**Kick-off: powered ankle exoskeleton**

Gait laboratories and rehabilitation groups ask us for a wearable aid that helps the wearer push off at each step. It is a powered ankle exoskeleton for both legs, worn over trousers and ordinary shoes, with its own battery. We expect to sell 60 a year.

**What it must do**
- Help each ankle with 11 N m continuously and 24 N m at peak, at up to 300 degrees/s.
- Allow 30 degrees toes down and 20 degrees toes up, and go no further. A stumble can put 60 N m on one ankle at either end.
- Let the leg swing 45 degrees forward at the hip with a straight knee.
- Leave the ankle free to move when power is off.
- Let the wearer see and strike something that cuts the drive. Releasing it must restart nothing.

**The wearer**
- About 1.75 m tall, with the ankle axis 120 mm above the ground and the waist at about 1,000 mm.
- Shoes up to 100 mm wide.

**Limits**
- Complete: 5 kg. Worn on each leg below the knee: 1.2 kg.
- Anything on the back: 280 mm wide, 210 mm high, 100 mm deep.
- Across each leg: 175 mm.
- Use indoors and out, in light rain; no immersion.
- The laboratory must be able to renew wearing parts with ordinary hand tools.

**Cost and making**
Parts and assembly should stay under EUR 5,000 a set. We build research equipment to order. There is no money for moulds or press tools, and one fitter assembles each set at a bench.

**Design reasoning**

### What push-off asks for

The ankle needs 24 N m at its worst position, not only on average. It also needs 300 degrees/s and a 50 degree stroke. The other hard load is the stumble: 60 N m against an end stop, or 30 N m for each side of the foot. The leg limit of 1.2 kg matters most for the layout.

### Keeping the motors off the legs

A suitable gearmotor weighs 505 g. Each leg frame comes to about 0.9 kg without one, so a motor on the shin would make 1.4 kg. Beside the ankle, a 32 mm gearbox outside the foot plate would also reach 63 + 32 = 95 mm from the leg's middle, where 87.5 is allowed.

Both motors therefore go on the back, and a wire in a flexible sheath pulls each heel up. The sheath needs no joints at hip or knee. It is cut 920 mm long for a straight run of about 740 mm, which leaves slack for the forward swing.

### Fitting two drives on the back

Each gearmotor is 147.5 mm long with its shaft. Pointing backward it breaks the 100 mm depth; end to end, two need 295 mm of the 280 allowed. They lie across the box instead, one 42 mm above the other and facing opposite ways. Each motor's tail passes through the other's mounting cheek, so one cheek design serves both sides.

The cheeks stand on a 3 mm aluminium back plate through slots in the housing. Wire pull and sheath thrust both end on the same cheek, so the nylon housing carries neither.

### Spool, gear and motor

The wire's arm about the ankle is 77 mm at toes up and 91 mm at its longest. With 85% assumed through the sheath, 380 N at the spool gives 380 × 0.85 × 0.0766 = 24.7 N m on the shortest arm.

On a 40 mm pitch diameter that is 7.6 N m. Through 53:1 at 72% efficiency the motor must give 7.6 / (53 × 0.72) = 0.20 N m, which is its peak. Continuous duty needs 0.089 N m against 0.095 rated. At 300 degrees/s on the longest arm the motor turns at 12,000 rpm, against 15,400 unloaded.

A 50 mm spool would need 0.25 N m, which the motor lacks. A 30 mm spool would need 16,000 rpm, which it cannot reach.

The spool is turned from 7075 and hard anodised. The stroke takes 76 mm of wire, about 0.6 of a turn, so the wire never climbs on itself. A 6802 bearing in a doweled bracket supports the spool's outer end; without it, the gearbox alone would carry 380 N at 14 mm outside its face. The 1.5 mm rope breaks at 1,600 N, a factor of 4.2; the heel clamp's grip is to be tested.

### Leading the wire to the heel

The wire's lean changes between 3 and 9 degrees as the ankle moves. A fixed sheath end would bend it over an edge at each step. The sheath therefore ends in a small barrel on two trunnions inside the calf plate, and an acetal tube below lets the wire turn the barrel. The tube wears, so its M5 head screws into the barrel; a pressed-in one could not be renewed with hand tools. The sheath's thrust passes through a load cell there, which measures the pull.

At the heel, a 4 mm folded lever goes round the shoe. Half the wire load, 190 N, acts 66 mm behind its rear screws and gives about 41 MPa at the drilled section, against a yield of about 190 MPa for 5052-H32. Twist in its arms and fatigue must still be added.

### What a stumble asks of the hinge

Two side plates stand 118 mm apart, one on each side of the shoe. They are 4 mm 7075, cut by water jet, and all four are alike. Each turns on a 608 bearing, which slides into its knuckle under an aluminium cap held by two M3 screws.

Two horns on the plate meet a tooth on the hinge knuckle at 30 and 20 degrees. At about 21 mm radius, 30 N m makes 1.4 kN, so the knuckle is milled from 7075. The plate's horn is estimated at 235 MPa. That is close to 6061's yield, while 7075's, about 500 MPa, gives a factor of 2.1. A laser can leave fine cracks in the edges of this alloy, hence the water jet. It is also too hard for pressed-in nuts, so the M4 threads are cut in the plates. The long strut above the knuckle is nylon to save mass; the same shape in aluminium would weigh about 2.7 times as much. Its stress in a stumble is still to be worked out. The knuckle's tang is bonded into the strut and held by two 6 × 14 mm pins. Without the glue, 5 × 12 mm pins would press on the nylon at about 43 MPa, near its strength; these press at 43 × (5 × 6.7) / (6 × 8.7) = 28 MPa.

A torsion spring round each bearing lifts the toes after push-off. It gives 0.6 N m at full stroke, or 32 × 600 / (π × 2³) = 764 MPa before the coil's curvature is counted.

### Making sixty sets without tools

Housing, cover, struts, calf plate and calf lid are sintered from nylon powder. This needs no mould and allows bosses, channels and twisted sections in one piece. The ankles' side plates are aluminium cut by water jet, and the other plates and folded parts of the frame are laser cut aluminium; knuckles, hinge caps, cheeks and bearing brackets are milled; small round parts are turned from bar. Gearmotors, bearings, display, buttons and fan are catalogue items. These choices serve the cost aim.

### Power, leads and the stop

A 22.2 V, 3 Ah pack sits above the drives. A 40 mm fan draws air through the floor and past motors and drivers, and out through vents backed with water-repellent mesh. A four-core lead runs beside each sheath to a sensor board in the calf plate.

The stop button is on the belt at the right front. Each of its two contacts opens one of two switches in the drive supply, while the logic stays alive. The start button must be switched off and on again afterwards. There is no brake.

### Building and servicing it

The fitter builds each drive on its cheek, joins the two with the board tray and puts them into the housing. Side plates, lever and heel stirrup are doweled together so that both pivots share one axis. Knuckles, struts and calf plate follow, then sheaths and leads.

The wire has a nipple only at the spool. Its plain end is pushed down through the sheath and clamped at the heel by two screws. Changing it means opening the cover and the clamp with hexagon keys. With the wire out and the calf lid off, the barrel lifts out and its acetal tube unscrews. An ankle bearing comes out once its cap and pivot screw are off and the strut is unscrewed. On the right of each leg, the angle sensor's cover must come off before the strut.

### Check against the brief

- **Peak 24 N m, continuous 11 N m:** 24.7 N m calculated at toes up, with the motor at its full peak. To be tested, since it rests on 85% through the sheath. Continuous duty leaves only 6% of the motor's rating, so its heat in the box is to be measured.
- **300 degrees/s:** within the unloaded speed, but 24 N m there takes 24 × 5.24 / (0.85 × 0.72) = 205 W from a 200 W motor. Its maker's curve must allow that peak, or a stronger motor is needed; to be tested under load.
- **Travel 30 and 20 degrees:** met by the stops.
- **60 N m stumble:** missed. The 1.4 kN is about the 608's static rating, and there is no room for a larger bearing inside the ankle spring. Larger bearings must be worked out together with spring and knuckle; the knuckle will grow heavier. The plate's horn and the tang pins, without their glue, are to be tested.
- **45 degree hip swing:** the sheath, 125 mm behind the hip, takes up about 0.79 × 125 = 99 of its 180 mm slack; to be tested.
- **Free ankle without power:** no brake, but the wearer turns the gearbox backward; drag to be tested.
- **Emergency stop:** to be tested on a dummy leg; the circuit is laid out for it.
- **Wearer's height:** met by the hinges at 120 mm. The belt is drawn at 1,005 + 45 = 1,050 mm, 50 above the waist; the box must be set lower and tried on a wearer.
- **100 mm shoes:** met, with 110 mm between the nuts inside the toe stirrup's arms. Foam pads close to 100 mm only from 38 mm above the ground.
- **Mass:** the budget is 3.6 kg, but the pieces add up to an estimated 4.1 kg before cables. That is over budget yet inside 5 kg; to be weighed. Each leg is about 0.9 kg against 1.2; to be weighed.
- **Back unit:** met at 252 × 190 × 91 mm.
- **Width across each leg:** met at 155 mm over the calf strap. The ankles must still pass at least that far apart, so the wearer walks with a wide track. Frames that touch could trip the wearer, and protection from that is missed: their inner sides need smooth guards, no wider than the strap. Their shape must be worked out to clear the moving hinge, and first tried with the wearer in a safety harness.
- **Light rain:** to be tested; the box is not sealed, nor are the angle boards at the ankles. Their circuits need a protective coating, which isn't in the model yet.
- **Hand-tool service:** met for the wire, the sheath (one set screw at each end), the acetal tube and the ankle bearings. New treads must be glued on. Since the bearings slide into the knuckles, play at the hinge is to be tested.
- **Cost:** not costed; parts and assembly must be priced before release. Printed nylon, shared parts and catalogue drives serve it.

Running time on the 67 Wh pack is also still to be measured.

The model that follows doesn't have the larger ankle bearings, the inner guards, the circuits' coating or the lower box yet; all must be in before its release.

design.py (build123d, millimetres) builds the pieces and their assembly, and ends with product, the parts list, where each made piece names the folder of its shop programs. Its other words: bodies: what moves as one, the first standing still; joins: how the copies of a body hold; joints: a tree, each at 0 in the pose drawn; lifted: off the floor for this move; stops: copies that meet at the end of a range; couples: gears, screws, belts and cables; springs: their two ends; cables: drawn only; order: each copy with the way it comes from, and how far; show: about six seconds of the product at work; stands: false if it is held, hung or bolted down; mounted: what a wall, door or bench holds; yearly: how many are made in a year; spec: the ratings, loads, sizes and flows of such a product; drives: what moves each axis; unit: two parts of one bought reducer or screw. Part 1 of 4:

FILE: design.py
"""Cable-driven powered ankle exoskeleton: a drive box on the lower back pulls each heel up through a Bowden cable."""

import functools
import math

from build123d import *


# ---- The whole, as worn: the wearer faces -x, the left leg is at -y, the ankle axes lie at x = 0
ANKLE_HEIGHT = 120
LEG_SPACING = 200
BOX_FRONT = 67
BOX_UNDERSIDE = 1005
TOES_DOWN, TOES_UP = 30, 20
ANKLE_RATED, ANKLE_PEAK, ANKLE_SPEED = 11, 24, 300  # N m, N m, degrees a second
WIRE_ARM = 86  # mean arm of the wire about the ankle
SIDES = (-1, 1)  # left, right

# ---- Standard holes
CLEARANCE = {2: 2.4, 2.5: 2.9, 3: 3.4, 4: 4.5, 5: 5.5, 6: 6.6}
PITCH = {2: 0.4, 2.5: 0.45, 3: 0.5, 4: 0.7, 5: 0.8, 6: 1}
SINK = 2.24  # head of an ISO 10642 screw, in diameters
PRESS_NUTS = {3: (4.2, 6.3, 1.5)}  # self-clinching nuts: hole, body, height
STANDOFF_HOLE, STANDOFF_LENGTH = 4.2, 6  # self-clinching standoff M3
LEAD_IN, CORNER = 0.3, 2.5
TIGHT = 0.02  # seats of bought pins are reamed so much under size
SLIP, NIP = 0.01, 0.2  # a journal is so much under its bearing's bore, and so much shorter, so that the screw clamps the inner ring

# ---- Foot frame; leg sizes are taken from the ankle axis in the middle of the leg: x back, y across, z up
PLATE_INSIDE, PLATE_T = 59, 4
PLATE_OUTSIDE = PLATE_INSIDE + PLATE_T
PLATE_HEAD = 15
PLATE_BODY = [(-PLATE_HEAD, PLATE_HEAD / 2, PLATE_HEAD), (-PLATE_HEAD, -19, 15), (-38, -37, 70), (-94, -59, 55), (-126, -100, 10), (-124, -114, 6), (-68, -114, 25), (-38, -89, 35),
              (-16, -88, 8), (-16, -106, 3), (24, -106, 3), (24, -66, 30), (39, -49, 6), (31, -23, 3), (19, -21.5, 4)]
HORN_ROOT, HORN_FILLET, HORN_REACH, HORN_WIDTH = 15, 3, (24.5, 30.5), 22  # two horns end the travel against the knuckle's tooth: radii, and degrees of the upper one
TEARDROP = [(-116, -98, 11), (-70, -97, 45), (-37, -51, 4), (-92, -66, 40)]
TRIANGLE = [(-42, -78, 4), (8, -78, 4), (4, -22, 6)]
INSTEP_SLOT_AT, INSTEP_SLOT = (-93, -107.75), (40, 4.5)
LEVER_ROOT, LEVER_RISE = (10, -45), 18
LEVER_T, LEVER_DEPTH, LEVER_BEND = 4, 25, 8
LEVER_ARM, LEVER_REACH, LEVER_NOSE = 39, 101, 23  # straight arm, outside of the rear face, half its width
LEVER_SCREWS, LEVER_DOWEL = [(u, v) for u in (7, 19) for v in (-6, 6)], (13, 0)
TREAD_T = 1.5
STIRRUP_FLOOR = TREAD_T - ANKLE_HEIGHT
STIRRUP_X, STIRRUP_WIDTH, STIRRUP_HEIGHT, STIRRUP_T, STIRRUP_BEND = 4, 40, 30.5, 4, 8
STIRRUP_DOWEL = (STIRRUP_X, -96)
STIRRUP_SCREWS = [(STIRRUP_X + x, STIRRUP_DOWEL[1]) for x in (-10, 10)]
STIRRUP_WINDOW, STIRRUP_WINDOW_R = (18, 88), 6
FRAME_DOWEL = (4, 8)  # one in the lever and one in the stirrup bring both pivots onto one axis
TOE_X, TOE_WIDTH, TOE_HEIGHT, TOE_T, TOE_BEND, TOE_CORNER = -112, 24, 23.5, 2.5, 3, 5  # stirrup under the ball of the foot
TOE_SCREWS = [(TOE_X + x, -100.5) for x in (-6, 6)]
ANCHOR_RISE = 4  # above the middle of the lever
ANCHOR_D, ANCHOR_LENGTH, ANCHOR_SPIGOT, ANCHOR_FLAT, ANCHOR_THREAD = 14, 17, 10, 4.5, 7.8  # inside the lever
ANCHOR_PIN, ANCHOR_SLOT, ANCHOR_ROOT = 12, 3.4, 2.5  # clevis for an ISO 2341 pin of 5 mm
CLEVIS_D, CLEVIS_LENGTH, CLEVIS_HOLE_AT = 5, 20, 17.1  # ISO 2341 B
EYE_T, EYE_LENGTH, CLAMP = 3, 28, (13, 9, 4)  # the wire's plain end is clamped to the eye
EYE_HALF_OUTLINE = [(5, -5, 5), (5, 2, 5), (2.5, 6.5, 4), (2.5, 16.5, 2), (CLAMP[0] / 2, EYE_LENGTH - CLAMP[1], 1.5), (CLAMP[0] / 2, EYE_LENGTH, 1.5)]
CLAMP_AT = EYE_LENGTH - CLAMP[1] / 2
CLAMP_SCREWS, WIRE_BED = [(s * 3.5, CLAMP_AT) for s in SIDES], (1.6, 0.7, 13)  # width, depth and start of the wire's groove
FOOT_SENSOR_AT, FOOT_SENSOR = (-2, -24), (18, 11, 5)

# ---- Ankle pivot
PIVOT_BEARING = (8, 22, 7)  # 608
PIVOT_SEAT, PIVOT_PRESS, PIVOT_HEAD, PIVOT_HEAD_T = 10, 0.04, 14, 2
SPACER = (8.1, 12.4, 1.5)  # the pivot screw clamps inner ring, spacer and side plate together
BEARING_Y, BEARING_SHOULDER = PLATE_OUTSIDE + SPACER[2], 19.5
CHEEK_INSIDE, CHEEK_OUTSIDE, CHEEK_RADIUS, CHEEK_CHAMFER = 63.5, 73, 16.5, 1
KNUCKLE_INSIDE, KNUCKLE_LEAN, SEAM = 55, 38, 19  # the knuckle rises at this angle to its level seam with the strut
KNUCKLE_BEVEL = (8, 4)  # the broad bevel starts so far along the lower edge, and widens by so many degrees
SEAM_FRONT, SEAM_REAR = [(SEAM * math.cos(math.radians(KNUCKLE_LEAN)) + s * CHEEK_RADIUS) / math.sin(math.radians(KNUCKLE_LEAN)) for s in SIDES]
REBATE, TOOTH_ROOT, TOOTH, TOOTH_FILLET = 31, 18.5, 24, 2  # the side plate swings inside this radius; radius and degrees of the stop tooth
TANG_T, TANG_GAP = 5, 0.15  # bonded and pinned into the strut
TANG_OUTLINE = [(8, SEAM, 0), (8, SEAM - 2, 0), (48, SEAM - 2, 0), (48, SEAM, 0), (42, SEAM, 2.2), (55, 32, 2), (51, 36, 2), (25, 36, 4)]
TANG_PIN, TANG_PIN_Y, TANG_PINS = (6, 14), 50.5, [(25, 28), (43, 28)]
TANG_HOLE, TANG_SLOT = TANG_PIN[0] + 0.1, 6.7  # in the strut the rear pin has a round hole, and the front one a slot along the line between them
SPRING_WIRE, SPRING_RADIUS, SPRING_TURNS, SPRING_PITCH = 2, 13.9, 2.7, 2.15
SPRING_START, SPRING_BEND, SPRING_HEEL, SPRING_TOE, SPRING_WIND = 45, 3, 5, 2, 25  # its two bent ends, and degrees of preload
SPRING_ROOM, SPRING_FLOOR, SPRING_GAP, SPRING_HOLE = (12.2, 15.5), 71.4, 0.3, 2.5  # the coils stay clear of both walls, wound up and let go
HINGE_CAP, CAP_MIDDLE, CAP_LEAN = (31.4, 24.8, 2), 3.7, 28  # it reaches back, at this angle, to solid metal behind the spring's room
CAP_SCREWS, CAP_THREAD = [(16, s * 9) for s in SIDES], 6.5
MAGNET = (6, 2.5)  # diametric
ANGLE_BOARD, ANGLE_BOARD_Y = (25, 14, 1), 53.5
ANGLE_BOARD_SHIFT, ANGLE_PEGS = 4, [(-6, 4.5), (6, -4.5)]
ANGLE_COVER_Y, ANGLE_SCREW, ANGLE_THREAD, ANGLE_PLAY = 52, (34, 13), 6.5, 0.3

# ---- Calf frame
# level rows of a strut: z, front x, rear x, inner y at the front and at the rear, outer y, bevel
STRUT_ROWS = [(SEAM, SEAM_FRONT, SEAM_REAR, 52.5, 52.5, CHEEK_OUTSIDE, 5), (33, 18, 61, 49, 45, 64, 7), (48, 35, 69, 41, 36, 55, 7), (64, 48, 74, 32, 27, 47, 7),
              (82, 56, 77, 22, 20, 42, 6), (102, 58, 77, 19, 18, 41, 6), (122, 58, 77, 19, 18, 41, 6), (141, 58, 77, 19, 18, 42, 6)]
# the horn twists round the calf: four corners and the bevel of each section
STRUT_HORN = [([(55, 45, 156), (77, 45, 160), (77, 20, 160), (57, 20, 158)], 6), ([(48, 52, 167), (69, 55, 173), (68, 36, 179), (54, 33, 177)], 6),
              ([(41, 60, 174), (53, 66, 182), (52, 56, 197), (45, 49, 197)], 5)]
TIP_INSIDE, TIP_OUTSIDE = 68, 76
TIP_OUTLINE = [(33, 179, 0), (33, 213, 0), (14, 224, 20), (-4, 224, 3), (-1, 184, 2), (20, 184, 30)]
STRAP_BAR, STRAP_LEAN, STRAP_SLOT = (1.6, 204), 4.3, (8.5, 32)
CALF_FRONT, CALF_FLANGE, CALF_REAR, CALF_HALF, CALF_BEVEL = 59, 76, 80, 22, 3
CALF_BOTTOM, CALF_TOP = 82, 156
CALF_HALF_OUTLINE = [(21, CALF_BOTTOM, 16), (39, 69, 3.5), (36, 100, 150), (36, 138, 90), (42, 162, 3.5), (24, 162, 6), (15, CALF_TOP, 10)]
CALF_KEY = (104, 134, 2)  # tongue that takes the sheath's thrust into each strut
CALF_SCREW_X, CALF_SCREW_Z, CALF_SCREW_SEAT = 67.5, (88, 150), 35.5
STRUT_WASHER = (4.3, 9, 0.8)  # ISO 7089
STRUT_POCKET = (66.5, 129, 10, 26, 35)  # x, z, width, height and floor of the pocket behind the calf plate
TUNNEL_D, TUNNEL = 6.5, [(30, 46, 18), (46, 46, 43), (59, 36.5, 65), (61, 17, 77)]  # takes the sensors' leads, with their plugs, up the right strut
BAY, BAY_Z, BAY_CORNER, BAY_LEDGE, BAY_FLOOR = (39, 38), 112, 3.5, 64.5, 78.5  # closed room for the sensor board
WIRE_WAY, WIRE_WAY_WALL, WIRE_NOTCH = (6, 66, 78.8), 1.5, (4, 5)  # width, front and rear of the wire's own channel behind the sensor board
LID_T, LID_SCREWS = 2.5, [(s * y, z) for s in SIDES for y, z in ((7.5, 86), (11.5, 138.5))]
GASKET_T, GASKET_GAP, CALF_GASKET = 1.5, 1, (43, 43)  # closed-cell foam, squeezed by a third
LEAD_WAYS = {"bus": (17.5, 4, 1), "cell": (6.3, 1.6, 1), "ankle": (14.3, 4, -1)}  # y, size and way of the leads' grooves out of the bay, which are stopped with silicone
LEAD_GRIP = (150, 8, 1)  # z, length and height of the lid's rib that grips the lead
SENSOR_BOARD, SENSOR_SCREWS = (38, 37, 1), [(15, -14.5), (15, 14.5), (-15.5, 0)]
SHEATH_X, SHEATH_D, WIRE_D, LEAD_D = 69, 5, 1.5, 3.5
# the sheath's seat swivels, so that the wire runs straight to the heel; its sizes are taken up the wire from the trunnions
SWIVEL_Z, SWIVEL_ROOM, SWIVEL_PIN, SWIVEL_PIN_Y, SWIVEL_PLAY = 141, (16, 135.5), (4, 10), 3, 0.3  # width and floor of its room; the trunnions
BARREL_D, BARREL_FOOT, BARREL_TOP, BARREL_WINDOW = 15, -3.5, 17, 4  # the ferrule's screw stands in the window and keeps the seat in
CELL_D, CELL_H, CELL_Z, CELL_LEAD_WAY, CELL_LEAD_SLOT = 12, 5, 3.5, 130, 3.2  # load cell; angle and width of the slot for its lead, open to the top
SEAT_D, SEAT_LENGTH = CELL_D - 0.1, 10
FAIRLEAD_D, FAIRLEAD_BORE, FAIRLEAD_LENGTH, FAIRLEAD_SUNK, FAIRLEAD_THREAD = 4.5, 2.2, 22.4, 4.4, 5  # its head is M5
FERRULE_D, FERRULE_LENGTH, FERRULE_SUNK, WIRE_HOLE = 6, 12.5, 8, 2.5  # for 5 mm Bowden sheath
FERRULE_SOCKET, FERRULE_BORE, FERRULE_FLOOR, FERRULE_HOLE = FERRULE_D + 0.1, SHEATH_D + 0.1, 5.5, 1.8
FERRULE_GROOVE, SET_SCREW = (4.8, 3.2, 2.8), (3, 5)  # root, width and height of the groove in which a set screw holds it

# ---- Webbing and pads
WEB_T, WEB_GAP = 1.5, 0.1
CALF_STRAP_W, SHIN_X, SHIN_RADIUS, SHIN_PAD_T = 30, -82, 52, 4
INSTEP_W, INSTEP_X, INSTEP_TOP, INSTEP_RADIUS = 25, -87, -38, 40
INSTEP_PAD_W, INSTEP_PAD_T, INSTEP_PAD_END = 45, 6, -82
HEEL_STRAP_W, HEEL_STRAP_AT, HEEL_STRAP_RISE, HEEL_DEPTH, HEEL_RADIUS = 15, (7.1, -66), 4, 57, 40  # from the triangular window round the back of the shoe
BELT_W, BELT_Y, BELT_SLOTS, BELT_LEAVES = 50, 45, (73, 85), 38
WAIST_FRONT, WAIST_HALF, WAIST_RADII = -252, 155, (105, 80)

# ---- Emergency stop, on the belt at the right front, where the wearer sees it and can strike it
STOP_ROUND, STOP_CASE, STOP_LOOP, STOP_LID_T, STOP_SCREW_X = 40, (40, 26, 56), (24, 5), 1.5, 14.5  # degrees round the belt's corner; the case and its belt loop
STOP_THREAD, STOP_COLLAR, STOP_HEAD, STOP_RISE, STOP_TRAVEL = (16, 9.5), (20, 5), (30, 14), 27, 4  # 16 mm mushroom button
STOP_DEPTH, STOP_TABS = 28, (8.8, 13.3, 6)

# ---- Drive box; box sizes are taken from the middle of its lower front edge: x across, y up, z back
BOX_HALF_OUTLINE = [(77, 0, 10), (100, 33, 10), (100, 97, 28), (63, 185, 28)]
BOX_DEPTH, COVER_DEPTH, WALL = 80, 8, 2
HOUSING_DEPTH = BOX_DEPTH - COVER_DEPTH
RIM_FLAT, RIM_BEVEL, RIM_HEIGHT = 3, 8, 4
PANEL_OUTSIDE = BOX_DEPTH - RIM_HEIGHT
PANEL_INSIDE = PANEL_OUTSIDE - WALL
COVER_SCREWS = [(s * x, y) for s in SIDES for x, y in ((38, 7), (93, 97), (52, 177))]
COVER_WEBS = [(s * x, y) for s in SIDES for x, y in ((38, 4), (96, 97), (54, 180))]  # join each screw's boss to the wall
COVER_SEAT = 75
COVER_HOLE = 3.6  # ISO 273 coarse for M3, as cover and housing are both printed
WINDOW_Y, WINDOW, PANE = 136, (56, 30), (60, 34, 1)
VENT_FIELD, VENT_RADIUS, VENT_PITCH, VENT_D = (42, 56), 35, 8, 2
BUTTON_AT, SOCKET_AT, PINHOLES = (150, 57), (16, 58), [(120, 39), (52, 60)]  # height and depth on the side walls
BACK_T, PAD_T = 3, 6
BACK_HALF_OUTLINE = [(70, 5, 8), (126, 32, 3), (126, 148, 3), (55, 160, 300)]
BACK_WINDOWS = [(0, 98, 94, 52), (0, 141, 108, 20), (0, 38, 94, 52), (-75, 99, 28, 42), (75, 99, 28, 42)]  # x, y, width, height
HOUSING_SCREWS = [(s * x, y) for s in SIDES for x, y in ((61, 15), (66, 136))]
FRONT_SKIN, BELT_ROOM = 1.2, 2  # the front wall is thinned under the motors, and bridges the belt
PAD_HOLE = 8  # over each screw in the back plate
COVER_RIBS, COVER_RIB = [(x, y) for x in (-45, -5, 5, 45) for y in (45.5, 112.5)], (7, 2, 7.3)  # a push on the cover lands them on the drivers' screws
COVER_LIP, MESH_T, MESH_MARGIN = (2.4, 4, 3), 0.2, 6  # insets and depth of the lip; water-repellent mesh behind the vents
EXIT_X, LEAD_EXIT_X = 65, 52
BUSH_HOLE, BUSH_FLATS, STOP_LEAD_AT = 8, 7.3, (14, 14)  # for a strain relief bushing; the stop's lead enters the right wall
FAN, FAN_DEPTH, FAN_HOLES, FAN_BORE, FAN_HUB, FAN_BLADES = (40, 10), 38, (32, 3.5), 37.4, 21, 7  # draws air in through the floor, and drives it past motors and drivers out of the vents
GRILLE_SLOT, GRILLE_PITCH, GRILLE_SLOTS = 3.2, 4.6, 8

# ---- Drives; their sizes are taken from the gearbox's face: x back, z out along the shaft
DRIVE_Y, DRIVE_SPACING, DRIVE_Z, DRIVE_FACE = 80, 42, 38, 51  # in the box
GEAR_RATIO, GEARBOX, MOTOR, MOTOR_ENCODER = 53, (32, 47), (30, 64), (28, 12)
PILOT, GEARBOX_PCD, SHAFT_D, SHAFT_SHOULDER, SHAFT_END = (16, 2), 26, 8, 4, 24.5  # 32 mm class gearbox
KEY, KEY_Z, KEY_SUNK = (16, 2), 13, 1.2  # DIN 6885
CHASSIS_T, CHASSIS_HALF, CHASSIS_DEPTH = 6, 50, 57
CHASSIS_FEET, CHASSIS_ENDS, CHASSIS_TOPS = (-44, 0, 44), (26, 42), (-44, 44)  # tapped holes in its edges
CHASSIS_WINDOW = (-26, -45, 13, 32, 4.5)  # x, y, width, height, corner
SPOOL_PITCH_D, SPOOL_D, SPOOL_W, SPOOL_GROOVE, SPOOL_HUB = 40, 45, 8, 2, 14
SPOOL_Z = EXIT_X - DRIVE_FACE
WIRE_Z = DRIVE_Z + SPOOL_PITCH_D / 2
NIPPLE_D, NIPPLE_AT, NIPPLE_WRAP = 5, 19.5, 160  # the nipple hangs in a hooked notch of the rim, so many degrees of wrap from where the wire leaves
SPOOL_HOLES = (8, 13.5, 6)  # size, circle and number of the lightening holes
SPOOL_BEARING, SPOOL_BEARING_Z, SPOOL_COLLAR = (15, 24, 5), 20, 17  # 6802
END_WASHER_T = 1.5
BRACKET_FOOT, BRACKET_HALF, BRACKET_ARM, BRACKET_BOSS = (-34.5, -25.5), 17, 6, 15
DOWEL_D = 3
BRACKET_X = sum(BRACKET_FOOT) / 2
BRACKET_SCREWS, BRACKET_DOWELS = [(BRACKET_X, y) for y in (-6, 6)], [(BRACKET_X, y) for y in (-13, 13)]
GUARD_BORE, GUARD_D, GUARD_EAR_T, GUARD_SCREWS = 46, 50, 2.5, [(-19, y) for y in (-23.5, 23.5)]
GUARD_WINDOW = (18.5, 7)  # the wire leaves, and is changed, through this opening at the back
BLOCK_T, BLOCK_OUTLINE = 6, [(21, 0, 2.5), (56, 0, 3), (64, 10, 4), (64, 20, 5), (51, 20, 6), (21, 7, 3)]
BLOCK_Y = DRIVE_Y - CHASSIS_HALF - BLOCK_T / 2
ADJUSTER_HEAD, ADJUSTER_THREAD, ADJUSTER_Y = (12, 10), 16, 18  # M6

# ---- Electrics in the box
TRAY_T, TRAY_WINDOW, TRAY_EAR = 1.5, (31, 55), 4.5
BOARD_T, DRIVER_BOARD, DRIVER_X, DRIVER_HOLES = 1.6, (49, 76), 25, (40, 67)
DRIVER_Z = CHASSIS_DEPTH + STANDOFF_LENGTH
BATTERY, BATTERY_Y, BATTERY_PAD_T, BATTERY_Z = (70, 56, 38), 153, 3, 4
BATTERY_LID_Z, BATTERY_LID_T = BATTERY_Z + BATTERY[2], 2.5
CONTROLLER_BOARD, CONTROLLER_Y, CONTROLLER_Z, CONTROLLER_HOLES = (94, 49), 156, 48.5, (85, 40)
# sockets on the boards, from each board's middle
DRIVER_SOCKETS = {"phases": 20, "sensors": 4, "power": -11.5, "bus": -24.5}  # along the outer edge
CONTROLLER_SOCKETS = {"battery": (-35, 9), "drives": (24, 17), "buttons": (42, -2), "panel": (42, -11), "legs": (32, -20), "buses": (20, -20), "display": (0, -20),
                      "stop": (42, 8), "thermistor": (-42, 8), "fan": (10, -20)}
SENSOR_SOCKETS = {"bus": (-14.4, 6.1), "cell": (-6, 6.1), "angle": (-14.3, -6.1), "foot": (-6.3, -6.1)}  # each has a free lane of 10 for its plug
POWER_PINS = 5  # pitch of an XT30 plug
M2_HOLE, M3_HOLE, BOARD_CORNER, SMALL_CORNER = 2.2, 3.2, 3, 2
DISPLAY_BOARD, DISPLAY_GLASS, DISPLAY_HOLES, DISPLAY_Z = (73, 43, 1.2), (60.5, 33, 3.5), (68, 38), 70  # 2.42 inch OLED


# ======== Sketch and hole helpers

LOW = (Align.CENTER, Align.CENTER, Align.MIN)
HIGH = (Align.CENTER, Align.CENTER, Align.MAX)


def polar(radius, degrees):
    return radius * math.cos(math.radians(degrees)), radius * math.sin(math.radians(degrees))


def grid(width, height, x=0, y=0):
    """The four corners of a rectangle about x, y."""
    return [(x + i * width / 2, y + j * height / 2) for i in (-1, 1) for j in (-1, 1)]


def both_halves(half):
    return [*half, *[(-x, y, r) for x, y, r in reversed(half)]]


def rounded(corners, closed=True):
    """Lines and tangent arcs through corners (x, y, radius)."""
    points, arcs = [Vector(c[0], c[1]) for c in corners], []
    for k, (p, c) in enumerate(zip(points, corners)):
        if c[2] == 0:
            arcs.append((p, p, p))
            continue
        a, b = (points[k - 1] - p).normalized(), (points[(k + 1) % len(points)] - p).normalized()
        half = math.radians(a.get_angle(b)) / 2
        back = c[2] / math.tan(half)
        arcs.append((p + a * back, p + (a + b).normalized() * (c[2] / math.sin(half) - c[2]), p + b * back))
    edges = []
    for k, (start, middle, end) in enumerate(arcs):
        if (end - start).length > 1e-6:
            edges.append(Edge.make_three_point_arc(start, middle, end))
        following = arcs[(k + 1) % len(arcs)][0]
        if (closed or k < len(arcs) - 1) and (following - end).length > 1e-6:
            edges.append(Edge.make_line(end, following))
    return edges


def outline(corners):
    face = Face(Wire(rounded(corners)))
    return face if face.normal_at().Z > 0 else -face


def beside(corners, distance, closed=False):
    """The same corners, moved to the left of their path by distance."""
    points, moved = [Vector(c[0], c[1]) for c in corners], []
    for k, (p, c) in enumerate(zip(points, corners)):
        before, after = p - points[k - 1], points[(k + 1) % len(points)] - p
        a = (before if closed or k else after).normalized()
        b = (after if closed or k < len(points) - 1 else before).normalized()
        q = p + Vector(-a.Y - b.Y, a.X + b.X) * (distance / (1 + a.dot(b)))
        moved.append((q.X, q.Y, c[2] and max(c[2] - distance * math.copysign(1, a.cross(b).Z), 0)))
    return moved


def strip(path, thickness):
    """The edge of a bent strip whose middle follows path."""
    return outline(beside(path, -thickness / 2) + beside(path, thickness / 2)[::-1])


def facing(origin, z_dir, x_dir=None):
    return (Plane(origin, x_dir, z_dir) if x_dir else Plane(origin, z_dir=z_dir)).location


def tapped(size, depth):
    """Blind tapped holes at the current locations, down their z: the thread, then the tap drill's run-on."""
    Cylinder(size / 2, depth, align=HIGH, mode=Mode.SUBTRACT)
    Cylinder((size - PITCH[size]) / 2, depth + 2 * PITCH[size], align=HIGH, mode=Mode.SUBTRACT)


# ======== Foot frame


def on_lever(along, across):
    """Side view of a point on the heel lever."""
    c, s = polar(1, LEVER_RISE)
    return LEVER_ROOT[0] + along * c - across * s, LEVER_ROOT[1] + along * s + across * c


PLATE_SCREWS, PLATE_DOWELS = [*[on_lever(*p) for p in LEVER_SCREWS], *STIRRUP_SCREWS], [on_lever(*LEVER_DOWEL), STIRRUP_DOWEL]
HORN_FACES = (-TOES_DOWN, TOOTH + TOES_UP)
PLATE_OUTLINE = [*PLATE_BODY, (*polar(HORN_REACH[0], HORN_FACES[0]), 1), (*polar(HORN_ROOT, HORN_FACES[0]), HORN_FILLET), (*polar(HORN_ROOT + 3.5, sum(HORN_FACES) / 2), 11),
                 (*polar(HORN_ROOT, HORN_FACES[1]), HORN_FILLET), (*polar(HORN_REACH[1], HORN_FACES[1]), 2.5), (*polar(HORN_REACH[1], HORN_FACES[1] + HORN_WIDTH), 5)]
SPRING_END = SPRING_START + 360 * SPRING_TURNS
SPRING_TOE_AT = tuple(Vector(polar(SPRING_RADIUS, SPRING_END)) + Vector(polar(SPRING_BEND, SPRING_END + 90)))[:2]
LEVER_PATH = [(0, -PLATE_OUTSIDE - LEVER_T / 2, 0), (LEVER_ARM, -PLATE_OUTSIDE - LEVER_T / 2, LEVER_BEND + LEVER_T / 2), (LEVER_REACH - LEVER_T / 2, -LEVER_NOSE, LEVER_BEND + LEVER_T / 2)]
LEVER_PATH += [(x, -y, r) for x, y, r in reversed(LEVER_PATH)]
STIRRUP_PATH = both_halves([(-PLATE_OUTSIDE - STIRRUP_T / 2, STIRRUP_HEIGHT, 0), (-PLATE_OUTSIDE - STIRRUP_T / 2, STIRRUP_T / 2, STIRRUP_BEND + STIRRUP_T / 2)])
TOE_PATH = both_halves([(TOE_T / 2 - PLATE_INSIDE, TOE_HEIGHT, 0), (TOE_T / 2 - PLATE_INSIDE, TOE_T / 2, TOE_BEND + TOE_T / 2)])


def make_side_plate():
    with BuildPart() as plate:
        with BuildSketch():
            add(outline(PLATE_OUTLINE))
            add([outline(TEARDROP), outline(TRIANGLE)], mode=Mode.SUBTRACT)
            with Locations(INSTEP_SLOT_AT):
                RectangleRounded(*INSTEP_SLOT, 2, mode=Mode.SUBTRACT)
        extrude(amount=PLATE_T / 2, both=True)
        Hole(PIVOT_SEAT / 2)
        with Locations(*PLATE_DOWELS):
            Hole((FRAME_DOWEL[0] - TIGHT) / 2)
        with Locations(*[facing((*SPRING_TOE_AT, s * PLATE_T / 2), (0, 0, s)) for s in SIDES]):
            CounterSinkHole(SPRING_HOLE / 2, SPRING_HOLE, PLATE_T, 90)
        with Locations(*PLATE_SCREWS):
            Hole(2)  # M4
        with Locations(*TOE_SCREWS):
            Hole(CLEARANCE[3] / 2)
    return plate.part


def flatted(diameter, flat):
    """A round with one flat, toward -x."""
    with BuildSketch() as section:
        Circle(diameter / 2)
        with Locations((-flat, 0)):
            Rectangle(diameter, diameter, align=(Align.MAX, Align.CENTER), mode=Mode.SUBTRACT)
    return section.face()


def make_heel_lever():
    with BuildPart() as lever:
        with BuildSketch():
            add(strip(LEVER_PATH, LEVER_T))
        extrude(amount=LEVER_DEPTH / 2, both=True)
        fillet(lever.edges().filter_by(Axis.Y).group_by(Axis.X)[0], CORNER)
        with Locations(*[facing((u, 0, v), (0, 1, 0)) for u, v in LEVER_SCREWS]):
            Hole(CLEARANCE[4] / 2)
        with Locations(facing((LEVER_DOWEL[0], 0, LEVER_DOWEL[1]), (0, 1, 0))):
            Hole(FRAME_DOWEL[0] / 2)
        with BuildSketch(Plane((LEVER_REACH, 0, ANCHOR_RISE), (0, 0, 1), (-1, 0, 0))):
            add(flatted(ANCHOR_SPIGOT, ANCHOR_FLAT))
        extrude(amount=LEVER_T, mode=Mode.SUBTRACT)
    return lever.part


def make_heel_stirrup():
    with BuildPart() as stirrup:
        with BuildSketch(Plane.YZ):
            add(strip(STIRRUP_PATH, STIRRUP_T))
        extrude(amount=STIRRUP_WIDTH / 2, both=True)
        fillet(stirrup.edges().filter_by(Axis.Y).group_by(Axis.Z)[-1], CORNER)
        with BuildSketch():
            RectangleRounded(*STIRRUP_WINDOW, STIRRUP_WINDOW_R)
        extrude(amount=STIRRUP_T, mode=Mode.SUBTRACT)
        with Locations(*[facing((x - STIRRUP_X, s * (PLATE_OUTSIDE + STIRRUP_T), z - STIRRUP_FLOOR), (0, s, 0)) for x, z in STIRRUP_SCREWS for s in SIDES]):
            CounterSinkHole(CLEARANCE[4] / 2, SINK * 2, STIRRUP_T + 1, 90)
        with Locations(facing((0, 0, STIRRUP_DOWEL[1] - STIRRUP_FLOOR), (0, 1, 0))):
            Hole(FRAME_DOWEL[0] / 2)
    return stirrup.part


def make_toe_stirrup():
    """Pushes on the ground at push-off, and lifts the forefoot in the swing."""
    with BuildPart() as stirrup:
        with BuildSketch(Plane.YZ):
            add(strip(TOE_PATH, TOE_T))
        extrude(amount=TOE_WIDTH / 2, both=True)
        fillet(stirrup.edges().filter_by(Axis.Y).group_by(Axis.Z)[-1], TOE_CORNER)
        with Locations(*[facing((x - TOE_X, 0, z - STIRRUP_FLOOR), (0, 1, 0)) for x, z in TOE_SCREWS]):
            Hole(PRESS_NUTS[3][0] / 2)
    return stirrup.part


def make_heel_tread():
    with BuildPart() as tread:
        with BuildSketch():
            RectangleRounded(STIRRUP_WIDTH, 2 * (PLATE_OUTSIDE - STIRRUP_BEND), CORNER)
            RectangleRounded(*STIRRUP_WINDOW, STIRRUP_WINDOW_R, mode=Mode.SUBTRACT)
        extrude(amount=-TREAD_T)
    return tread.part


def make_toe_tread():
    with BuildPart() as tread:
        with BuildSketch():
            RectangleRounded(TOE_WIDTH, 2 * (PLATE_INSIDE - TOE_T - TOE_BEND), CORNER)
        extrude(amount=-TREAD_T)
    return tread.part


PIVOT_SHOULDER = PLATE_T - NIP
PIVOT_END, PIVOT_JOURNAL, MAGNET_SEAT = PIVOT_SHOULDER + SPACER[2] + PIVOT_BEARING[2], PIVOT_BEARING[0] - SLIP, MAGNET[0] + 0.1


def make_pivot_pin():
    """Pressed into the side plate from inside; the right one of each leg carries the angle magnet in its head."""
    with BuildPart() as pin:
        Cylinder(PIVOT_HEAD / 2, PIVOT_HEAD_T, align=HIGH)
        Cylinder((PIVOT_SEAT + PIVOT_PRESS) / 2, PIVOT_SHOULDER, align=LOW)
        Cylinder(PIVOT_JOURNAL / 2, PIVOT_END, align=LOW)
        rims = pin.edges().filter_by(GeomType.CIRCLE).group_by(Axis.Z)
        chamfer([*rims[0], *rims[-1], rims[2].sort_by(SortBy.RADIUS)[-1]], LEAD_IN)
        Hole(2.5)  # M5
        with Locations((0, 0, -PIVOT_HEAD_T)):
            Cylinder(MAGNET_SEAT / 2, MAGNET[1], align=LOW, mode=Mode.SUBTRACT)
    return pin.part


def make_pivot_spacer():
    with BuildPart() as spacer:
        Cylinder(SPACER[1] / 2, SPACER[2], align=LOW)
        Hole(SPACER[0] / 2)
    return spacer.part


SPIGOT_D, SPIGOT_FLAT, SPIGOT_LENGTH, ANCHOR_CHAMFER, CLEVIS_BORE = ANCHOR_SPIGOT - 0.2, ANCHOR_FLAT - 0.1, LEVER_T - 0.3, 0.5, CLEVIS_D + 0.1


def make_wire_anchor():
    with BuildPart() as anchor:
        Cylinder(ANCHOR_D / 2, ANCHOR_LENGTH, align=LOW)
        chamfer(anchor.edges().sort_by(Axis.Z)[-1], ANCHOR_CHAMFER)
        Cylinder(SPIGOT_D / 2, SPIGOT_LENGTH, align=HIGH)
        chamfer(anchor.edges().sort_by(Axis.Z)[0], LEAD_IN)
        with Locations((-SPIGOT_FLAT, 0, 0)):  # clocks the slot
            Box(ANCHOR_D, ANCHOR_D, SPIGOT_LENGTH, align=(Align.MAX, Align.CENTER, Align.MAX), mode=Mode.SUBTRACT)
        with Locations(facing((0, 0, -SPIGOT_LENGTH), (0, 0, -1))):
            tapped(6, ANCHOR_THREAD)
        with Locations((0, 0, ANCHOR_ROOT)):
            Box(2 * ANCHOR_D, ANCHOR_SLOT, ANCHOR_LENGTH, align=LOW, mode=Mode.SUBTRACT)
        with Locations(facing((0, 0, ANCHOR_PIN), (0, 1, 0))):
            Hole(CLEVIS_BORE / 2)
    return anchor.part


EYE_BORE = CLEVIS_D + 0.2


def wire_bed():
    width, _, start = WIRE_BED
    return outline(both_halves([(width / 2, start, width / 2), (width / 2, EYE_LENGTH + 2, 0)]))


def make_wire_eye():
    with BuildPart() as eye:
        with BuildSketch():
            add(outline(both_halves(EYE_HALF_OUTLINE)))
        extrude(amount=EYE_T / 2, both=True)
        Hole(EYE_BORE / 2)
        with Locations(*CLAMP_SCREWS):
            Hole(1.5)  # M3
        with BuildSketch(Plane.XY.offset(EYE_T / 2)):
            add(wire_bed())
        extrude(amount=-WIRE_BED[1], mode=Mode.SUBTRACT)
    return eye.part


def make_wire_clamp():
    """Drawn down onto the eye, it flattens the wire into the groove."""
    with BuildPart() as clamp:
        with BuildSketch():
            with Locations((0, CLAMP_AT)):
                RectangleRounded(*CLAMP[:2], 1.5)
        extrude(amount=CLAMP[2])
        with Locations(*CLAMP_SCREWS):
            Hole(CLEARANCE[3] / 2)
    return clamp.part


SPRING_LOW = PLATE_T + SPRING_GAP + SPRING_WIRE / 2
SPRING_HIGH = SPRING_LOW + SPRING_TURNS * SPRING_PITCH
SPRING_KNEE, SPRING_TIP = [Vector(SPRING_RADIUS + SPRING_BEND + out, -SPRING_BEND, SPRING_HIGH).rotate(Axis.Z, SPRING_START) for out in (0, SPRING_HEEL)]


def spring_wire():
    """A heel in the knuckle's slot, the coils, and a toe in the side plate."""
    start, end = Vector(*polar(SPRING_RADIUS, SPRING_START), SPRING_HIGH), Vector(*polar(SPRING_RADIUS, SPRING_END), SPRING_LOW)
    coils = Edge.make_helix(SPRING_PITCH, SPRING_HIGH - SPRING_LOW, SPRING_RADIUS, lefthand=True).rotate(Axis.Z, SPRING_END).moved(Pos(0, 0, SPRING_LOW))
    toe = Vector(*SPRING_TOE_AT, SPRING_LOW - SPRING_BEND)
    return [Edge.make_line(SPRING_TIP, SPRING_KNEE), Edge.make_tangent_arc(SPRING_KNEE, SPRING_KNEE - SPRING_TIP, start), coils,
            Edge.make_tangent_arc(end, polar(1, SPRING_END + 90), toe), Edge.make_line(toe, toe - Vector(0, 0, SPRING_TOE))]


def make_left_spring():
    """Torsion spring that lifts the toes; pointing the foot winds it tighter, to 800 MPa at the stop."""
    edges = spring_wire()
    with BuildPart() as spring:
        with BuildSketch(Plane(edges[0] @ 0, z_dir=edges[0] % 0)):
            Circle(SPRING_WIRE / 2)
        sweep(path=Wire(edges))
    return spring.part


def make_right_spring():
    return mirror(make_left_spring(), Plane.XZ)


# ======== Calf frame

PIVOT_BORE, TANG_OUTSIDE = PIVOT_BEARING[1] + SLIP, KNUCKLE_INSIDE + TANG_T  # the bearing slides in, and its cap holds it
KNUCKLE_NOSE = [(*polar(CHEEK_RADIUS * math.sqrt(2), KNUCKLE_LEAN + turn), CHEEK_RADIUS) for turn in (135, 225)]
KNUCKLE_OUTLINE = [(SEAM_FRONT, SEAM, 0), *KNUCKLE_NOSE, (SEAM_REAR, SEAM, 0)]
BEVEL_LINE = Rot(0, 0, KNUCKLE_LEAN) * Pos(KNUCKLE_BEVEL[0], CHEEK_CHAMFER - CHEEK_RADIUS, CHEEK_OUTSIDE) * Rot(0, 0, KNUCKLE_BEVEL[1])


def swing_room():
    """What the side plate's head sweeps: all of the rebate but the tooth."""
    with BuildSketch() as room:
        Circle(REBATE)
        Polygon(*[polar(radius, angle) for radius, angle in ((TOOTH_ROOT, 0), (2 * REBATE, 0), (2 * REBATE, TOOTH), (TOOTH_ROOT, TOOTH))], align=None, mode=Mode.SUBTRACT)
        fillet(room.vertices().sort_by_distance(polar(REBATE, TOOTH))[0], TOOTH_FILLET)
    return room.face()


def spring_room():
    """A ring for the coils, and a slot on whose wall the heel bears."""
    width, wall = SPRING_ROOM[1] - SPRING_ROOM[0], SPRING_BEND - SPRING_WIRE / 2
    with BuildSketch() as room:
        Circle(SPRING_ROOM[1])
        with Locations(Rot(0, 0, SPRING_START) * Pos(SPRING_RADIUS + (SPRING_BEND + SPRING_HEEL) / 2, -wall - width / 2)):
            SlotCenterToCenter(SPRING_BEND + SPRING_HEEL, width)
        Circle(SPRING_ROOM[0], mode=Mode.SUBTRACT)
        fillet(room.vertices().sort_by_distance(Vector(SPRING_ROOM[1], -wall).rotate(Axis.Z, SPRING_START))[0], wall + 0.5)
    return room.face()


def make_left_knuckle():
    """The strut's metal foot, which carries the bearing, the spring and the stop tooth. x back, y up, z outward from the leg's middle."""
    with BuildPart() as knuckle:
        with BuildSketch(Plane.XY.offset(KNUCKLE_INSIDE)):
            add(outline(KNUCKLE_OUTLINE))
        extrude(amount=CHEEK_OUTSIDE - KNUCKLE_INSIDE)
        chamfer(knuckle.faces().sort_by(Axis.Z)[-1].edges().sort_by(Axis.Y)[:-1], CHEEK_CHAMFER)
        with Locations(BEVEL_LINE * Rot(45, 0, 0)):
            Box(2 * SEAM_REAR, CHEEK_RADIUS, CHEEK_RADIUS, align=(Align.MIN, Align.CENTER, Align.MIN), mode=Mode.SUBTRACT)
        with BuildSketch(Plane.XY.offset(KNUCKLE_INSIDE)):
            add(outline(TANG_OUTLINE))
        extrude(amount=TANG_T)
        with Locations(*TANG_PINS):
            Hole((TANG_PIN[0] - TIGHT) / 2)
        Cylinder(REBATE, PLATE_INSIDE, align=LOW, mode=Mode.SUBTRACT)
        with BuildSketch(Plane.XY.offset(PLATE_INSIDE)):
            add(swing_room())
        extrude(amount=CHEEK_INSIDE - PLATE_INSIDE, mode=Mode.SUBTRACT)
        with BuildSketch(Plane.XY.offset(CHEEK_INSIDE)):
            add(spring_room())
        extrude(amount=SPRING_FLOOR - CHEEK_INSIDE, mode=Mode.SUBTRACT)
        with Locations((0, 0, CHEEK_OUTSIDE)):  # 608 bearing against a shoulder
            CounterBoreHole(BEARING_SHOULDER / 2, PIVOT_BORE / 2, CHEEK_OUTSIDE - BEARING_Y)
            Cone(PIVOT_BORE / 2, PIVOT_BORE / 2 + LEAD_IN, LEAD_IN, align=HIGH, mode=Mode.SUBTRACT)
        with Locations(*[Rot(0, 0, CAP_LEAN) * Pos(x, y, CHEEK_OUTSIDE) for x, y in CAP_SCREWS]):
            tapped(3, CAP_THREAD)
    return knuckle.part


def make_right_knuckle():
    with BuildPart() as knuckle:
        add(mirror(make_left_knuckle(), Plane.XZ, mode=Mode.PRIVATE))
        with Locations(facing((ANGLE_SCREW[0], -ANGLE_SCREW[1], KNUCKLE_INSIDE), (0, 0, -1))):
            tapped(3, ANGLE_THREAD)
    return knuckle.part


def bevelled(corners, bevel):
    """Section of a strut from its corners: outer front, outer rear (with the broad bevel), inner rear, inner front."""
    c, sizes = [Vector(p) for p in corners], (1.5, bevel, 2, 1.5)
    return [c[k] + (c[(k + s) % 4] - c[k]).normalized() * sizes[k] for k in range(4) for s in SIDES]


def level_section(z, front, rear, inner_front, inner_rear, outer, bevel):
    return bevelled([(front, outer, z), (rear, outer, z), (rear, inner_rear, z), (front, inner_front, z)], bevel)


def on_rails(sections):
    """A smooth solid whose edges run through the corners of the sections."""
    rails = [Edge.make_spline(list(corners), parameters=list(range(len(sections)))) for corners in zip(*sections)]
    sides = [Face.make_surface_from_curves(a, b) for a, b in zip(rails, rails[1:] + rails[:1])]
    return Solid(Shell([*sides, Face(Wire.make_polygon(sections[0])), Face(Wire.make_polygon(sections[-1]))])).fix()


CALF_OUTLINE = both_halves(CALF_HALF_OUTLINE)
CALF_BODY = both_halves([(CALF_HALF, 60, 0), (CALF_HALF, CALF_KEY[0] - 4, 6), (CALF_HALF + CALF_KEY[2], CALF_KEY[0], 3), (CALF_HALF + CALF_KEY[2], CALF_KEY[1], 3), (CALF_HALF, CALF_KEY[1] + 4, 6), (CALF_HALF, 175, 0)])
STRAP_FRAME = Pos(STRAP_BAR[0], 0, STRAP_BAR[1]) * Rot(0, -STRAP_LEAN, 0)
TIP_T = TIP_OUTSIDE - TIP_INSIDE
TIP_Y = TIP_INSIDE + TIP_T / 2


@functools.cache
def strut_body():
    with BuildPart() as strut:
        root, bottom, top = TIP_OUTLINE[0][0], TIP_OUTLINE[0][1], TIP_OUTLINE[1][1]
        last = bevelled([(root, TIP_INSIDE, bottom), (root, TIP_OUTSIDE, bottom), (root, TIP_OUTSIDE, top), (root, TIP_INSIDE, top)], 2)
        add(on_rails([*[level_section(*row) for row in STRUT_ROWS], *[bevelled(*row) for row in STRUT_HORN], last]))
        with BuildPart() as tip:
            with BuildSketch(Plane.XZ.offset(-TIP_INSIDE)):
                add(outline(TIP_OUTLINE))
            extrude(amount=-TIP_T)
            chamfer([e for e in tip.edges().filter_by(Plane.XZ) if e.center().X < root - 0.1], 1.2)
        with BuildPart(mode=Mode.SUBTRACT):  # strap slot behind a round-edged bar
            with Locations(STRAP_FRAME * Pos(0, TIP_Y, 0)):
                Box(STRAP_SLOT[0], 2 * TIP_T, STRAP_SLOT[1], align=(Align.MIN, Align.CENTER, Align.CENTER))
                Cylinder(TIP_T / 2 - 0.05, STRAP_SLOT[1], mode=Mode.SUBTRACT)
        with BuildSketch(Plane.YZ.offset(CALF_FLANGE)):  # seats for the calf plate
            add(outline(CALF_BODY))
        extrude(amount=-26, mode=Mode.SUBTRACT)
        with Locations((CALF_FLANGE + 5, 0, 120)):
            Box(10, 120, 130, mode=Mode.SUBTRACT)
        with Locations(*[facing((CALF_SCREW_X, CALF_SCREW_SEAT, z), (0, -1, 0)) for z in CALF_SCREW_Z]):
            Cylinder(CLEARANCE[4] / 2, CALF_SCREW_SEAT, align=LOW, mode=Mode.SUBTRACT)
            Cylinder(STRUT_WASHER[1] / 2 + 0.3, 15, align=HIGH, mode=Mode.SUBTRACT)
        with BuildSketch(Plane.XZ.offset(-STRUT_POCKET[4])):
            with Locations(STRUT_POCKET[:2]):
                RectangleRounded(*STRUT_POCKET[2:4], 4)
        extrude(amount=STRUT_POCKET[4], mode=Mode.SUBTRACT)
        with BuildSketch(Plane.XZ.offset(-CHEEK_INSIDE)):  # rebate in which the side plate swings
            Circle(REBATE)
        extrude(amount=20, mode=Mode.SUBTRACT)
        with BuildSketch(Plane.XZ.offset(TANG_GAP - KNUCKLE_INSIDE)):  # socket for the knuckle's tang
            add(outline(beside(TANG_OUTLINE, -TANG_GAP, True)))
        extrude(amount=-TANG_T - 2 * TANG_GAP, mode=Mode.SUBTRACT)
        with BuildSketch(Plane.XZ.offset(-TANG_PIN_Y - TANG_PIN[1])):  # slot and hole for the tang's pins
            with Locations(TANG_PINS[0]):
                SlotOverall(TANG_SLOT, TANG_HOLE)
            with Locations(TANG_PINS[1]):
                Circle(TANG_HOLE / 2)
        extrude(amount=2 * TANG_PIN[1], mode=Mode.SUBTRACT)
    return strut.part


def make_left_strut():
    return mirror(strut_body(), Plane.XZ)


def tunnel():
    return Edge.make_spline([Vector(p) for p in TUNNEL])


def make_right_strut():
    with BuildPart() as strut:
        add(strut_body())
        with BuildSketch(Plane(tunnel() @ 0, z_dir=tunnel() % 0)):
            Circle(TUNNEL_D / 2)
        sweep(path=tunnel(), mode=Mode.SUBTRACT)
    return strut.part


def make_hinge_cap():
    with BuildPart() as cap:
        with BuildSketch():
            with Locations((CAP_MIDDLE, 0)):
                RectangleRounded(*HINGE_CAP[:2], 3.4)
        extrude(amount=HINGE_CAP[2])
        chamfer(cap.faces().sort_by(Axis.Z)[-1].edges(), 0.5)
        Cylinder(PIVOT_BEARING[1] / 2 - 0.15, CHEEK_OUTSIDE - BEARING_Y - PIVOT_BEARING[2], align=HIGH)  # holds the outer ring
        chamfer(cap.faces().sort_by(Axis.Z)[0].edges(), LEAD_IN)
        Cylinder(BEARING_SHOULDER / 2, 5, align=HIGH, mode=Mode.SUBTRACT)
        Hole(5.5)
        with Locations(*CAP_SCREWS):
            Hole(CLEARANCE[3] / 2)
    return cap.part


SEAT_Z = CELL_Z + CELL_H
SEAT_SOCKET_Z, SET_SCREW_OUT = SEAT_Z + SEAT_LENGTH - FERRULE_SUNK, FERRULE_GROOVE[0] / 2 + SET_SCREW[1]
SET_SCREW_Z, FAIRLEAD_TOP = SEAT_SOCKET_Z + FERRULE_GROOVE[2], BARREL_FOOT + FAIRLEAD_SUNK
SADDLE_REACH = SWIVEL_PIN_Y + SWIVEL_PIN[1] + SWIVEL_PLAY

TONGUE = (SADDLE_REACH - SWIVEL_ROOM[0] / 2 - 2 * SWIVEL_PLAY, 2.5)  # the lid's two tongues reach over the trunnions
TONGUES = [(s * (SADDLE_REACH + SWIVEL_ROOM[0] / 2) / 2, SWIVEL_Z + SWIVEL_PIN[0] / 2 + SWIVEL_PLAY + TONGUE[1] / 2) for s in SIDES]
BAY_SCREWS = [(-x, BAY_Z + y) for x, y in SENSOR_SCREWS]
STRUT_INSERTS = [(s * CALF_HALF, y) for s in SIDES for y in CALF_SCREW_Z]


def make_calf_plate():
    """Ties the struts, carries the swivel, and keeps the sensor board apart from the wire. x across, y up, z back."""
    front = Plane.XY.offset(CALF_FRONT)
    with BuildPart() as plate:
        with BuildSketch(Plane.XY.offset(CALF_FLANGE)):
            add(outline(CALF_OUTLINE))
        extrude(amount=CALF_REAR - CALF_FLANGE)
        chamfer(plate.faces().sort_by(Axis.Z)[-1].edges(), CALF_BEVEL)
        with BuildSketch(front):
            add(outline(CALF_OUTLINE))
            add(outline(CALF_BODY), mode=Mode.INTERSECT)
        extrude(amount=CALF_FLANGE - CALF_FRONT)
        with BuildSketch(front):  # bay for the sensor board
            with Locations((0, BAY_Z)):
                RectangleRounded(*BAY, BAY_CORNER)
        extrude(amount=BAY_LEDGE - CALF_FRONT, mode=Mode.SUBTRACT)
        with BuildSketch(Plane.XY.offset(BAY_LEDGE)):  # its wells leave the wire's channel, and a ledge under each screw
            with Locations((0, BAY_Z)):
                RectangleRounded(*BAY, BAY_CORNER)
                Rectangle(WIRE_WAY[0] + 2 * WIRE_WAY_WALL, BAY[1], mode=Mode.SUBTRACT)
            with Locations(*[(x + math.copysign(2, x), y) for x, y in BAY_SCREWS]):
                RectangleRounded(11, 10, 2, mode=Mode.SUBTRACT)
        extrude(amount=BAY_FLOOR - BAY_LEDGE, mode=Mode.SUBTRACT)
        for x, size, way in LEAD_WAYS.values():
            with Locations((x, BAY_Z + way * BAY[1], CALF_FRONT)):
                Box(size, BAY[1] + 2 * BAY_CORNER, size, align=LOW, mode=Mode.SUBTRACT)
        with BuildSketch(Plane.XZ.offset(-SWIVEL_ROOM[1])):  # room for the swivel
            with Locations((0, BAY_FLOOR)):
                RectangleRounded(SWIVEL_ROOM[0], CALF_REAR, 4, align=(Align.CENTER, Align.MAX))
        extrude(amount=SWIVEL_ROOM[1] - CALF_TOP - 1, mode=Mode.SUBTRACT)
        with BuildSketch(Plane.XZ.offset(-SWIVEL_ROOM[1])):  # the wire's channel
            with Locations((0, sum(WIRE_WAY[1:]) / 2)):
                RectangleRounded(WIRE_WAY[0], WIRE_WAY[2] - WIRE_WAY[1], 1)
        extrude(amount=SWIVEL_ROOM[1], mode=Mode.SUBTRACT)
        with BuildSketch(Plane.XY.offset(CALF_FLANGE)):
            with Locations((0, CALF_BOTTOM)):
                SlotOverall(2 * WIRE_NOTCH[1], WIRE_NOTCH[0], rotation=90)
        extrude(amount=CALF_REAR - CALF_FLANGE, mode=Mode.SUBTRACT)
        with BuildSketch(Plane.YZ):  # saddles for the trunnions, open to the top
            with Locations((SWIVEL_Z - SWIVEL_PIN[0] / 2, SHEATH_X)):
                RectangleRounded(CALF_TOP, SWIVEL_PIN[0] + SWIVEL_PLAY, SWIVEL_PIN[0] / 2 + 0.1, align=(Align.MIN, Align.CENTER))
        extrude(amount=SADDLE_REACH, both=True, mode=Mode.SUBTRACT)
        with Locations(*[(x, y, CALF_FRONT) for x, y in TONGUES]):
            Box(TONGUE[0] + 2 * SWIVEL_PLAY, TONGUE[1] + 2 * SWIVEL_PLAY, SHEATH_X - CALF_FRONT, align=LOW, mode=Mode.SUBTRACT)
        with Locations(*[(x, y, CALF_FRONT) for x, y in LID_SCREWS]):
            Cylinder(1.75, 5.5, align=LOW, mode=Mode.SUBTRACT)  # inserts M2.5
        with Locations(*[(x, y, BAY_LEDGE) for x, y in BAY_SCREWS]):
            Cylinder(1.5, 5, align=LOW, mode=Mode.SUBTRACT)  # inserts M2
        with Locations(*[facing((x, y, CALF_SCREW_X), (x, 0, 0)) for x, y in STRUT_INSERTS]):
            Cylinder(2.5, 7, align=HIGH, mode=Mode.SUBTRACT)  # inserts M4
    return plate.part


def make_calf_lid():
    """Closes the calf plate toward the leg: it presses the gasket onto the bay, holds the swivel down and grips the lead."""
    groove, size, _ = LEAD_WAYS["bus"]
    with BuildPart() as lid:
        with BuildSketch():
            with Locations((0, (CALF_BOTTOM + CALF_TOP) / 2)):
                RectangleRounded(CALF_GASKET[0], CALF_TOP - CALF_BOTTOM, 4)
        extrude(amount=-LID_T - GASKET_GAP)
        chamfer(lid.faces().sort_by(Axis.Z)[0].edges(), 0.8)
        with BuildSketch():  # room for the gasket and the swivel
            with Locations((0, BAY_Z)):
                Rectangle(2 * CALF_HALF, CALF_GASKET[1] + 0.6)
            with Locations((0, BAY_Z + CALF_TOP / 2)):
                Rectangle(SWIVEL_ROOM[0], CALF_TOP)
        extrude(amount=-GASKET_GAP, mode=Mode.SUBTRACT)
        with Locations(*TONGUES):
            Box(*TONGUE, SHEATH_X + SWIVEL_PIN[0] / 2 - SWIVEL_PLAY - CALF_FRONT, align=LOW)
        with Locations((groove, LEAD_GRIP[0])):
            Box(size - 0.8, *LEAD_GRIP[1:], align=LOW)
        with Locations(*[facing((x, y, -LID_T - GASKET_GAP), (0, 0, -1)) for x, y in LID_SCREWS]):
            CounterSinkHole(CLEARANCE[2.5] / 2, SINK * 1.25, LID_T + 2, 90)
    return lid.part


def make_calf_gasket():
    with BuildPart() as gasket:
        with BuildSketch():
            RectangleRounded(*CALF_GASKET, 1)
        extrude(amount=GASKET_T)
    return gasket.part


def cell_lead_slot():
    with BuildSketch() as slot:
        SlotCenterPoint(polar(BARREL_D / 2, CELL_LEAD_WAY), polar(CELL_D / 4, CELL_LEAD_WAY), CELL_LEAD_SLOT)
    return slot.face()


def make_seat_barrel():
    """Hangs on two trunnions, and holds load cell, seat and fairlead in line with the wire."""
    with BuildPart() as barrel:
        with Locations((0, 0, BARREL_FOOT)):
            Cylinder(BARREL_D / 2, BARREL_TOP - BARREL_FOOT, align=LOW)
            chamfer(barrel.edges().filter_by(GeomType.CIRCLE), LEAD_IN)
        with Locations(facing((0, 0, BARREL_FOOT), (0, 0, -1))):
            tapped(FAIRLEAD_THREAD, FAIRLEAD_SUNK)
        with Locations((0, 0, BARREL_TOP)):
            CounterBoreHole(WIRE_HOLE / 2, CELL_D / 2, BARREL_TOP - CELL_Z)
        with Locations(facing((0, 0, 0), (0, 1, 0))):
            Hole((SWIVEL_PIN[0] - TIGHT) / 2)
        with Locations(facing((0, 0, SET_SCREW_Z), (-1, 0, 0))):
            Cylinder(BARREL_WINDOW / 2, BARREL_D, align=LOW, mode=Mode.SUBTRACT)
        with BuildSketch(Plane.XY.offset(BARREL_TOP)):
            add(cell_lead_slot())
        extrude(amount=CELL_Z + 0.5 - BARREL_TOP, mode=Mode.SUBTRACT)
    return barrel.part


def make_fairlead():
    """The wire passes straight through it, and turns the swivel by it with a few newtons."""
    with BuildPart() as fairlead:
        Cylinder(FAIRLEAD_THREAD / 2, FAIRLEAD_SUNK, align=HIGH)
        with Locations((0, 0, -FAIRLEAD_SUNK)):
            Cylinder(FAIRLEAD_D / 2, FAIRLEAD_LENGTH - FAIRLEAD_SUNK, align=HIGH)
        ends = fairlead.edges().filter_by(GeomType.CIRCLE).sort_by(Axis.Z)
        chamfer([ends[0], ends[-1]], LEAD_IN)
        with Locations(Pos(), facing((0, 0, -FAIRLEAD_LENGTH), (0, 0, -1))):
            CounterSinkHole(FAIRLEAD_BORE / 2, FAIRLEAD_BORE / 2 + LEAD_IN, FAIRLEAD_LENGTH, 90)
    return fairlead.part


def ferrule_socket(top, way):
    """A socket with its lead-in, down from the height top; the set screw comes from the side way."""
    with Locations((0, 0, top)):
        CounterBoreHole(WIRE_HOLE / 2, FERRULE_SOCKET / 2, FERRULE_SUNK)
        Cone(FERRULE_SOCKET / 2, FERRULE_SOCKET / 2 + LEAD_IN, LEAD_IN, align=HIGH, mode=Mode.SUBTRACT)
    with Locations(facing((0, 0, top - FERRULE_SUNK + FERRULE_GROOVE[2]), (way, 0, 0))):
        Cylinder(SET_SCREW[0] / 2, CELL_D, align=LOW, mode=Mode.SUBTRACT)  # M3


def make_sheath_seat():
    """Slides in the barrel, so that the sheath's whole thrust goes through the load cell."""
    with BuildPart() as seat:
        Cylinder(SEAT_D / 2, SEAT_LENGTH, align=LOW)
        chamfer(seat.edges().filter_by(GeomType.CIRCLE), LEAD_IN)
        ferrule_socket(SEAT_LENGTH, -1)
    return seat.part


def make_ferrule():
    root, width, height = FERRULE_GROOVE
    with BuildPart() as ferrule:
        Cylinder(FERRULE_D / 2, FERRULE_LENGTH, align=LOW)
        chamfer(ferrule.edges().sort_by(Axis.Z)[0], LEAD_IN)
        with BuildSketch(Plane.XY.offset(height)):
            Circle(FERRULE_D)
            Circle(root / 2, mode=Mode.SUBTRACT)
        extrude(amount=width / 2, both=True, mode=Mode.SUBTRACT)
        with Locations((0, 0, FERRULE_LENGTH)):
            CounterBoreHole(FERRULE_HOLE / 2, FERRULE_BORE / 2, FERRULE_LENGTH - FERRULE_FLOOR)
    return ferrule.part


def board(size, holes, hole_d, radius=BOARD_CORNER):
    with BuildPart() as bare:
        with BuildSketch():
            RectangleRounded(size[0], size[1], radius)
            with Locations(*holes):
                Circle(hole_d / 2, mode=Mode.SUBTRACT)
        extrude(amount=size[2])
    return bare.part


def make_sensor_board():
    return board(SENSOR_BOARD, SENSOR_SCREWS, M2_HOLE, BAY_CORNER)


ANGLE_BOARD_HOLES = [(x - ANGLE_BOARD_SHIFT, y) for x, y in ANGLE_PEGS]


def make_angle_board():
    return board(ANGLE_BOARD, ANGLE_BOARD_HOLES, M2_HOLE, SMALL_CORNER)


def make_angle_cover():
    """Holds the angle board over the magnet, inside the right knuckle; its walls straddle the pivot pin's head, which centres it. x back, y down, z toward the side plate."""
    floor, foot, rim = ANGLE_BOARD_Y - ANGLE_COVER_Y, KNUCKLE_INSIDE - ANGLE_COVER_Y, PLATE_INSIDE - ANGLE_COVER_Y - 0.7
    screw, room = (ANGLE_SCREW[0], -ANGLE_SCREW[1]), (ANGLE_BOARD[0] + 4, PIVOT_HEAD + 2 * ANGLE_PLAY)
    with BuildPart() as cover:
        with BuildSketch():
            add(outline([(6, -8, 0), (21, -18.5, 5), (39, -18.5, 5), (39, -9, 5), (19, 5, 0)]))
        extrude(amount=foot)
        with BuildSketch():
            with Locations((ANGLE_BOARD_SHIFT + 1, 0)):
                RectangleRounded(room[0] + 3, room[1] + 3, SMALL_CORNER + 1.5)
        extrude(amount=rim)
        with BuildSketch(Plane.XY.offset(floor)):
            with Locations((ANGLE_BOARD_SHIFT + 1, 0)):
                RectangleRounded(*room, SMALL_CORNER)
        extrude(amount=rim, mode=Mode.SUBTRACT)
        with Locations((21, 0, foot)):  # way out for the lead
            Box(8, 4, rim, align=LOW, mode=Mode.SUBTRACT)
        with Locations(*[(x, y, floor) for x, y in ANGLE_PEGS]):
            Cylinder(1, ANGLE_BOARD[2] + 0.3, align=LOW)
        with Locations(screw):
            Hole(CLEARANCE[3] / 2)
    return cover.part


# ======== Webbing


LAP = WEB_T + WEB_GAP


def looped(bar, run, radius, way, curve, degrees):
    """End of a strap that runs along y = run, turns round a bar at x = bar and closes on its own outside with hook and loop.
    way is the side of the bar on which the strap lies; the lap follows the strap's next corner, curve (x, radius), for so many degrees."""
    turn, top, lap, bend = bar - way * radius, run - 2 * radius, run - LAP, curve[1] + LAP
    half = bend * math.tan(math.radians(degrees / 2))
    corner, (dx, dy) = curve[0] + way * (half - curve[1]), polar(half + 2, degrees)
    return [(corner + way * dx, lap + dy, 0), (corner, lap, bend), (bar + way * 16, lap, 5), (bar + way * 7, top, 5), (turn, top, radius), (turn, run, radius)]


STRAP_TURN = (TIP_T + WEB_T) / 2
STRAP_RUN = TIP_Y - STRAP_TURN
CALF_STRAP_PATH = [*looped(0, -STRAP_RUN, STRAP_TURN, -1, (SHIN_X, SHIN_RADIUS), 35), (SHIN_X, -STRAP_RUN, SHIN_RADIUS)]
CALF_STRAP_PATH += [(x, -y, r) for x, y, r in reversed(CALF_STRAP_PATH)]
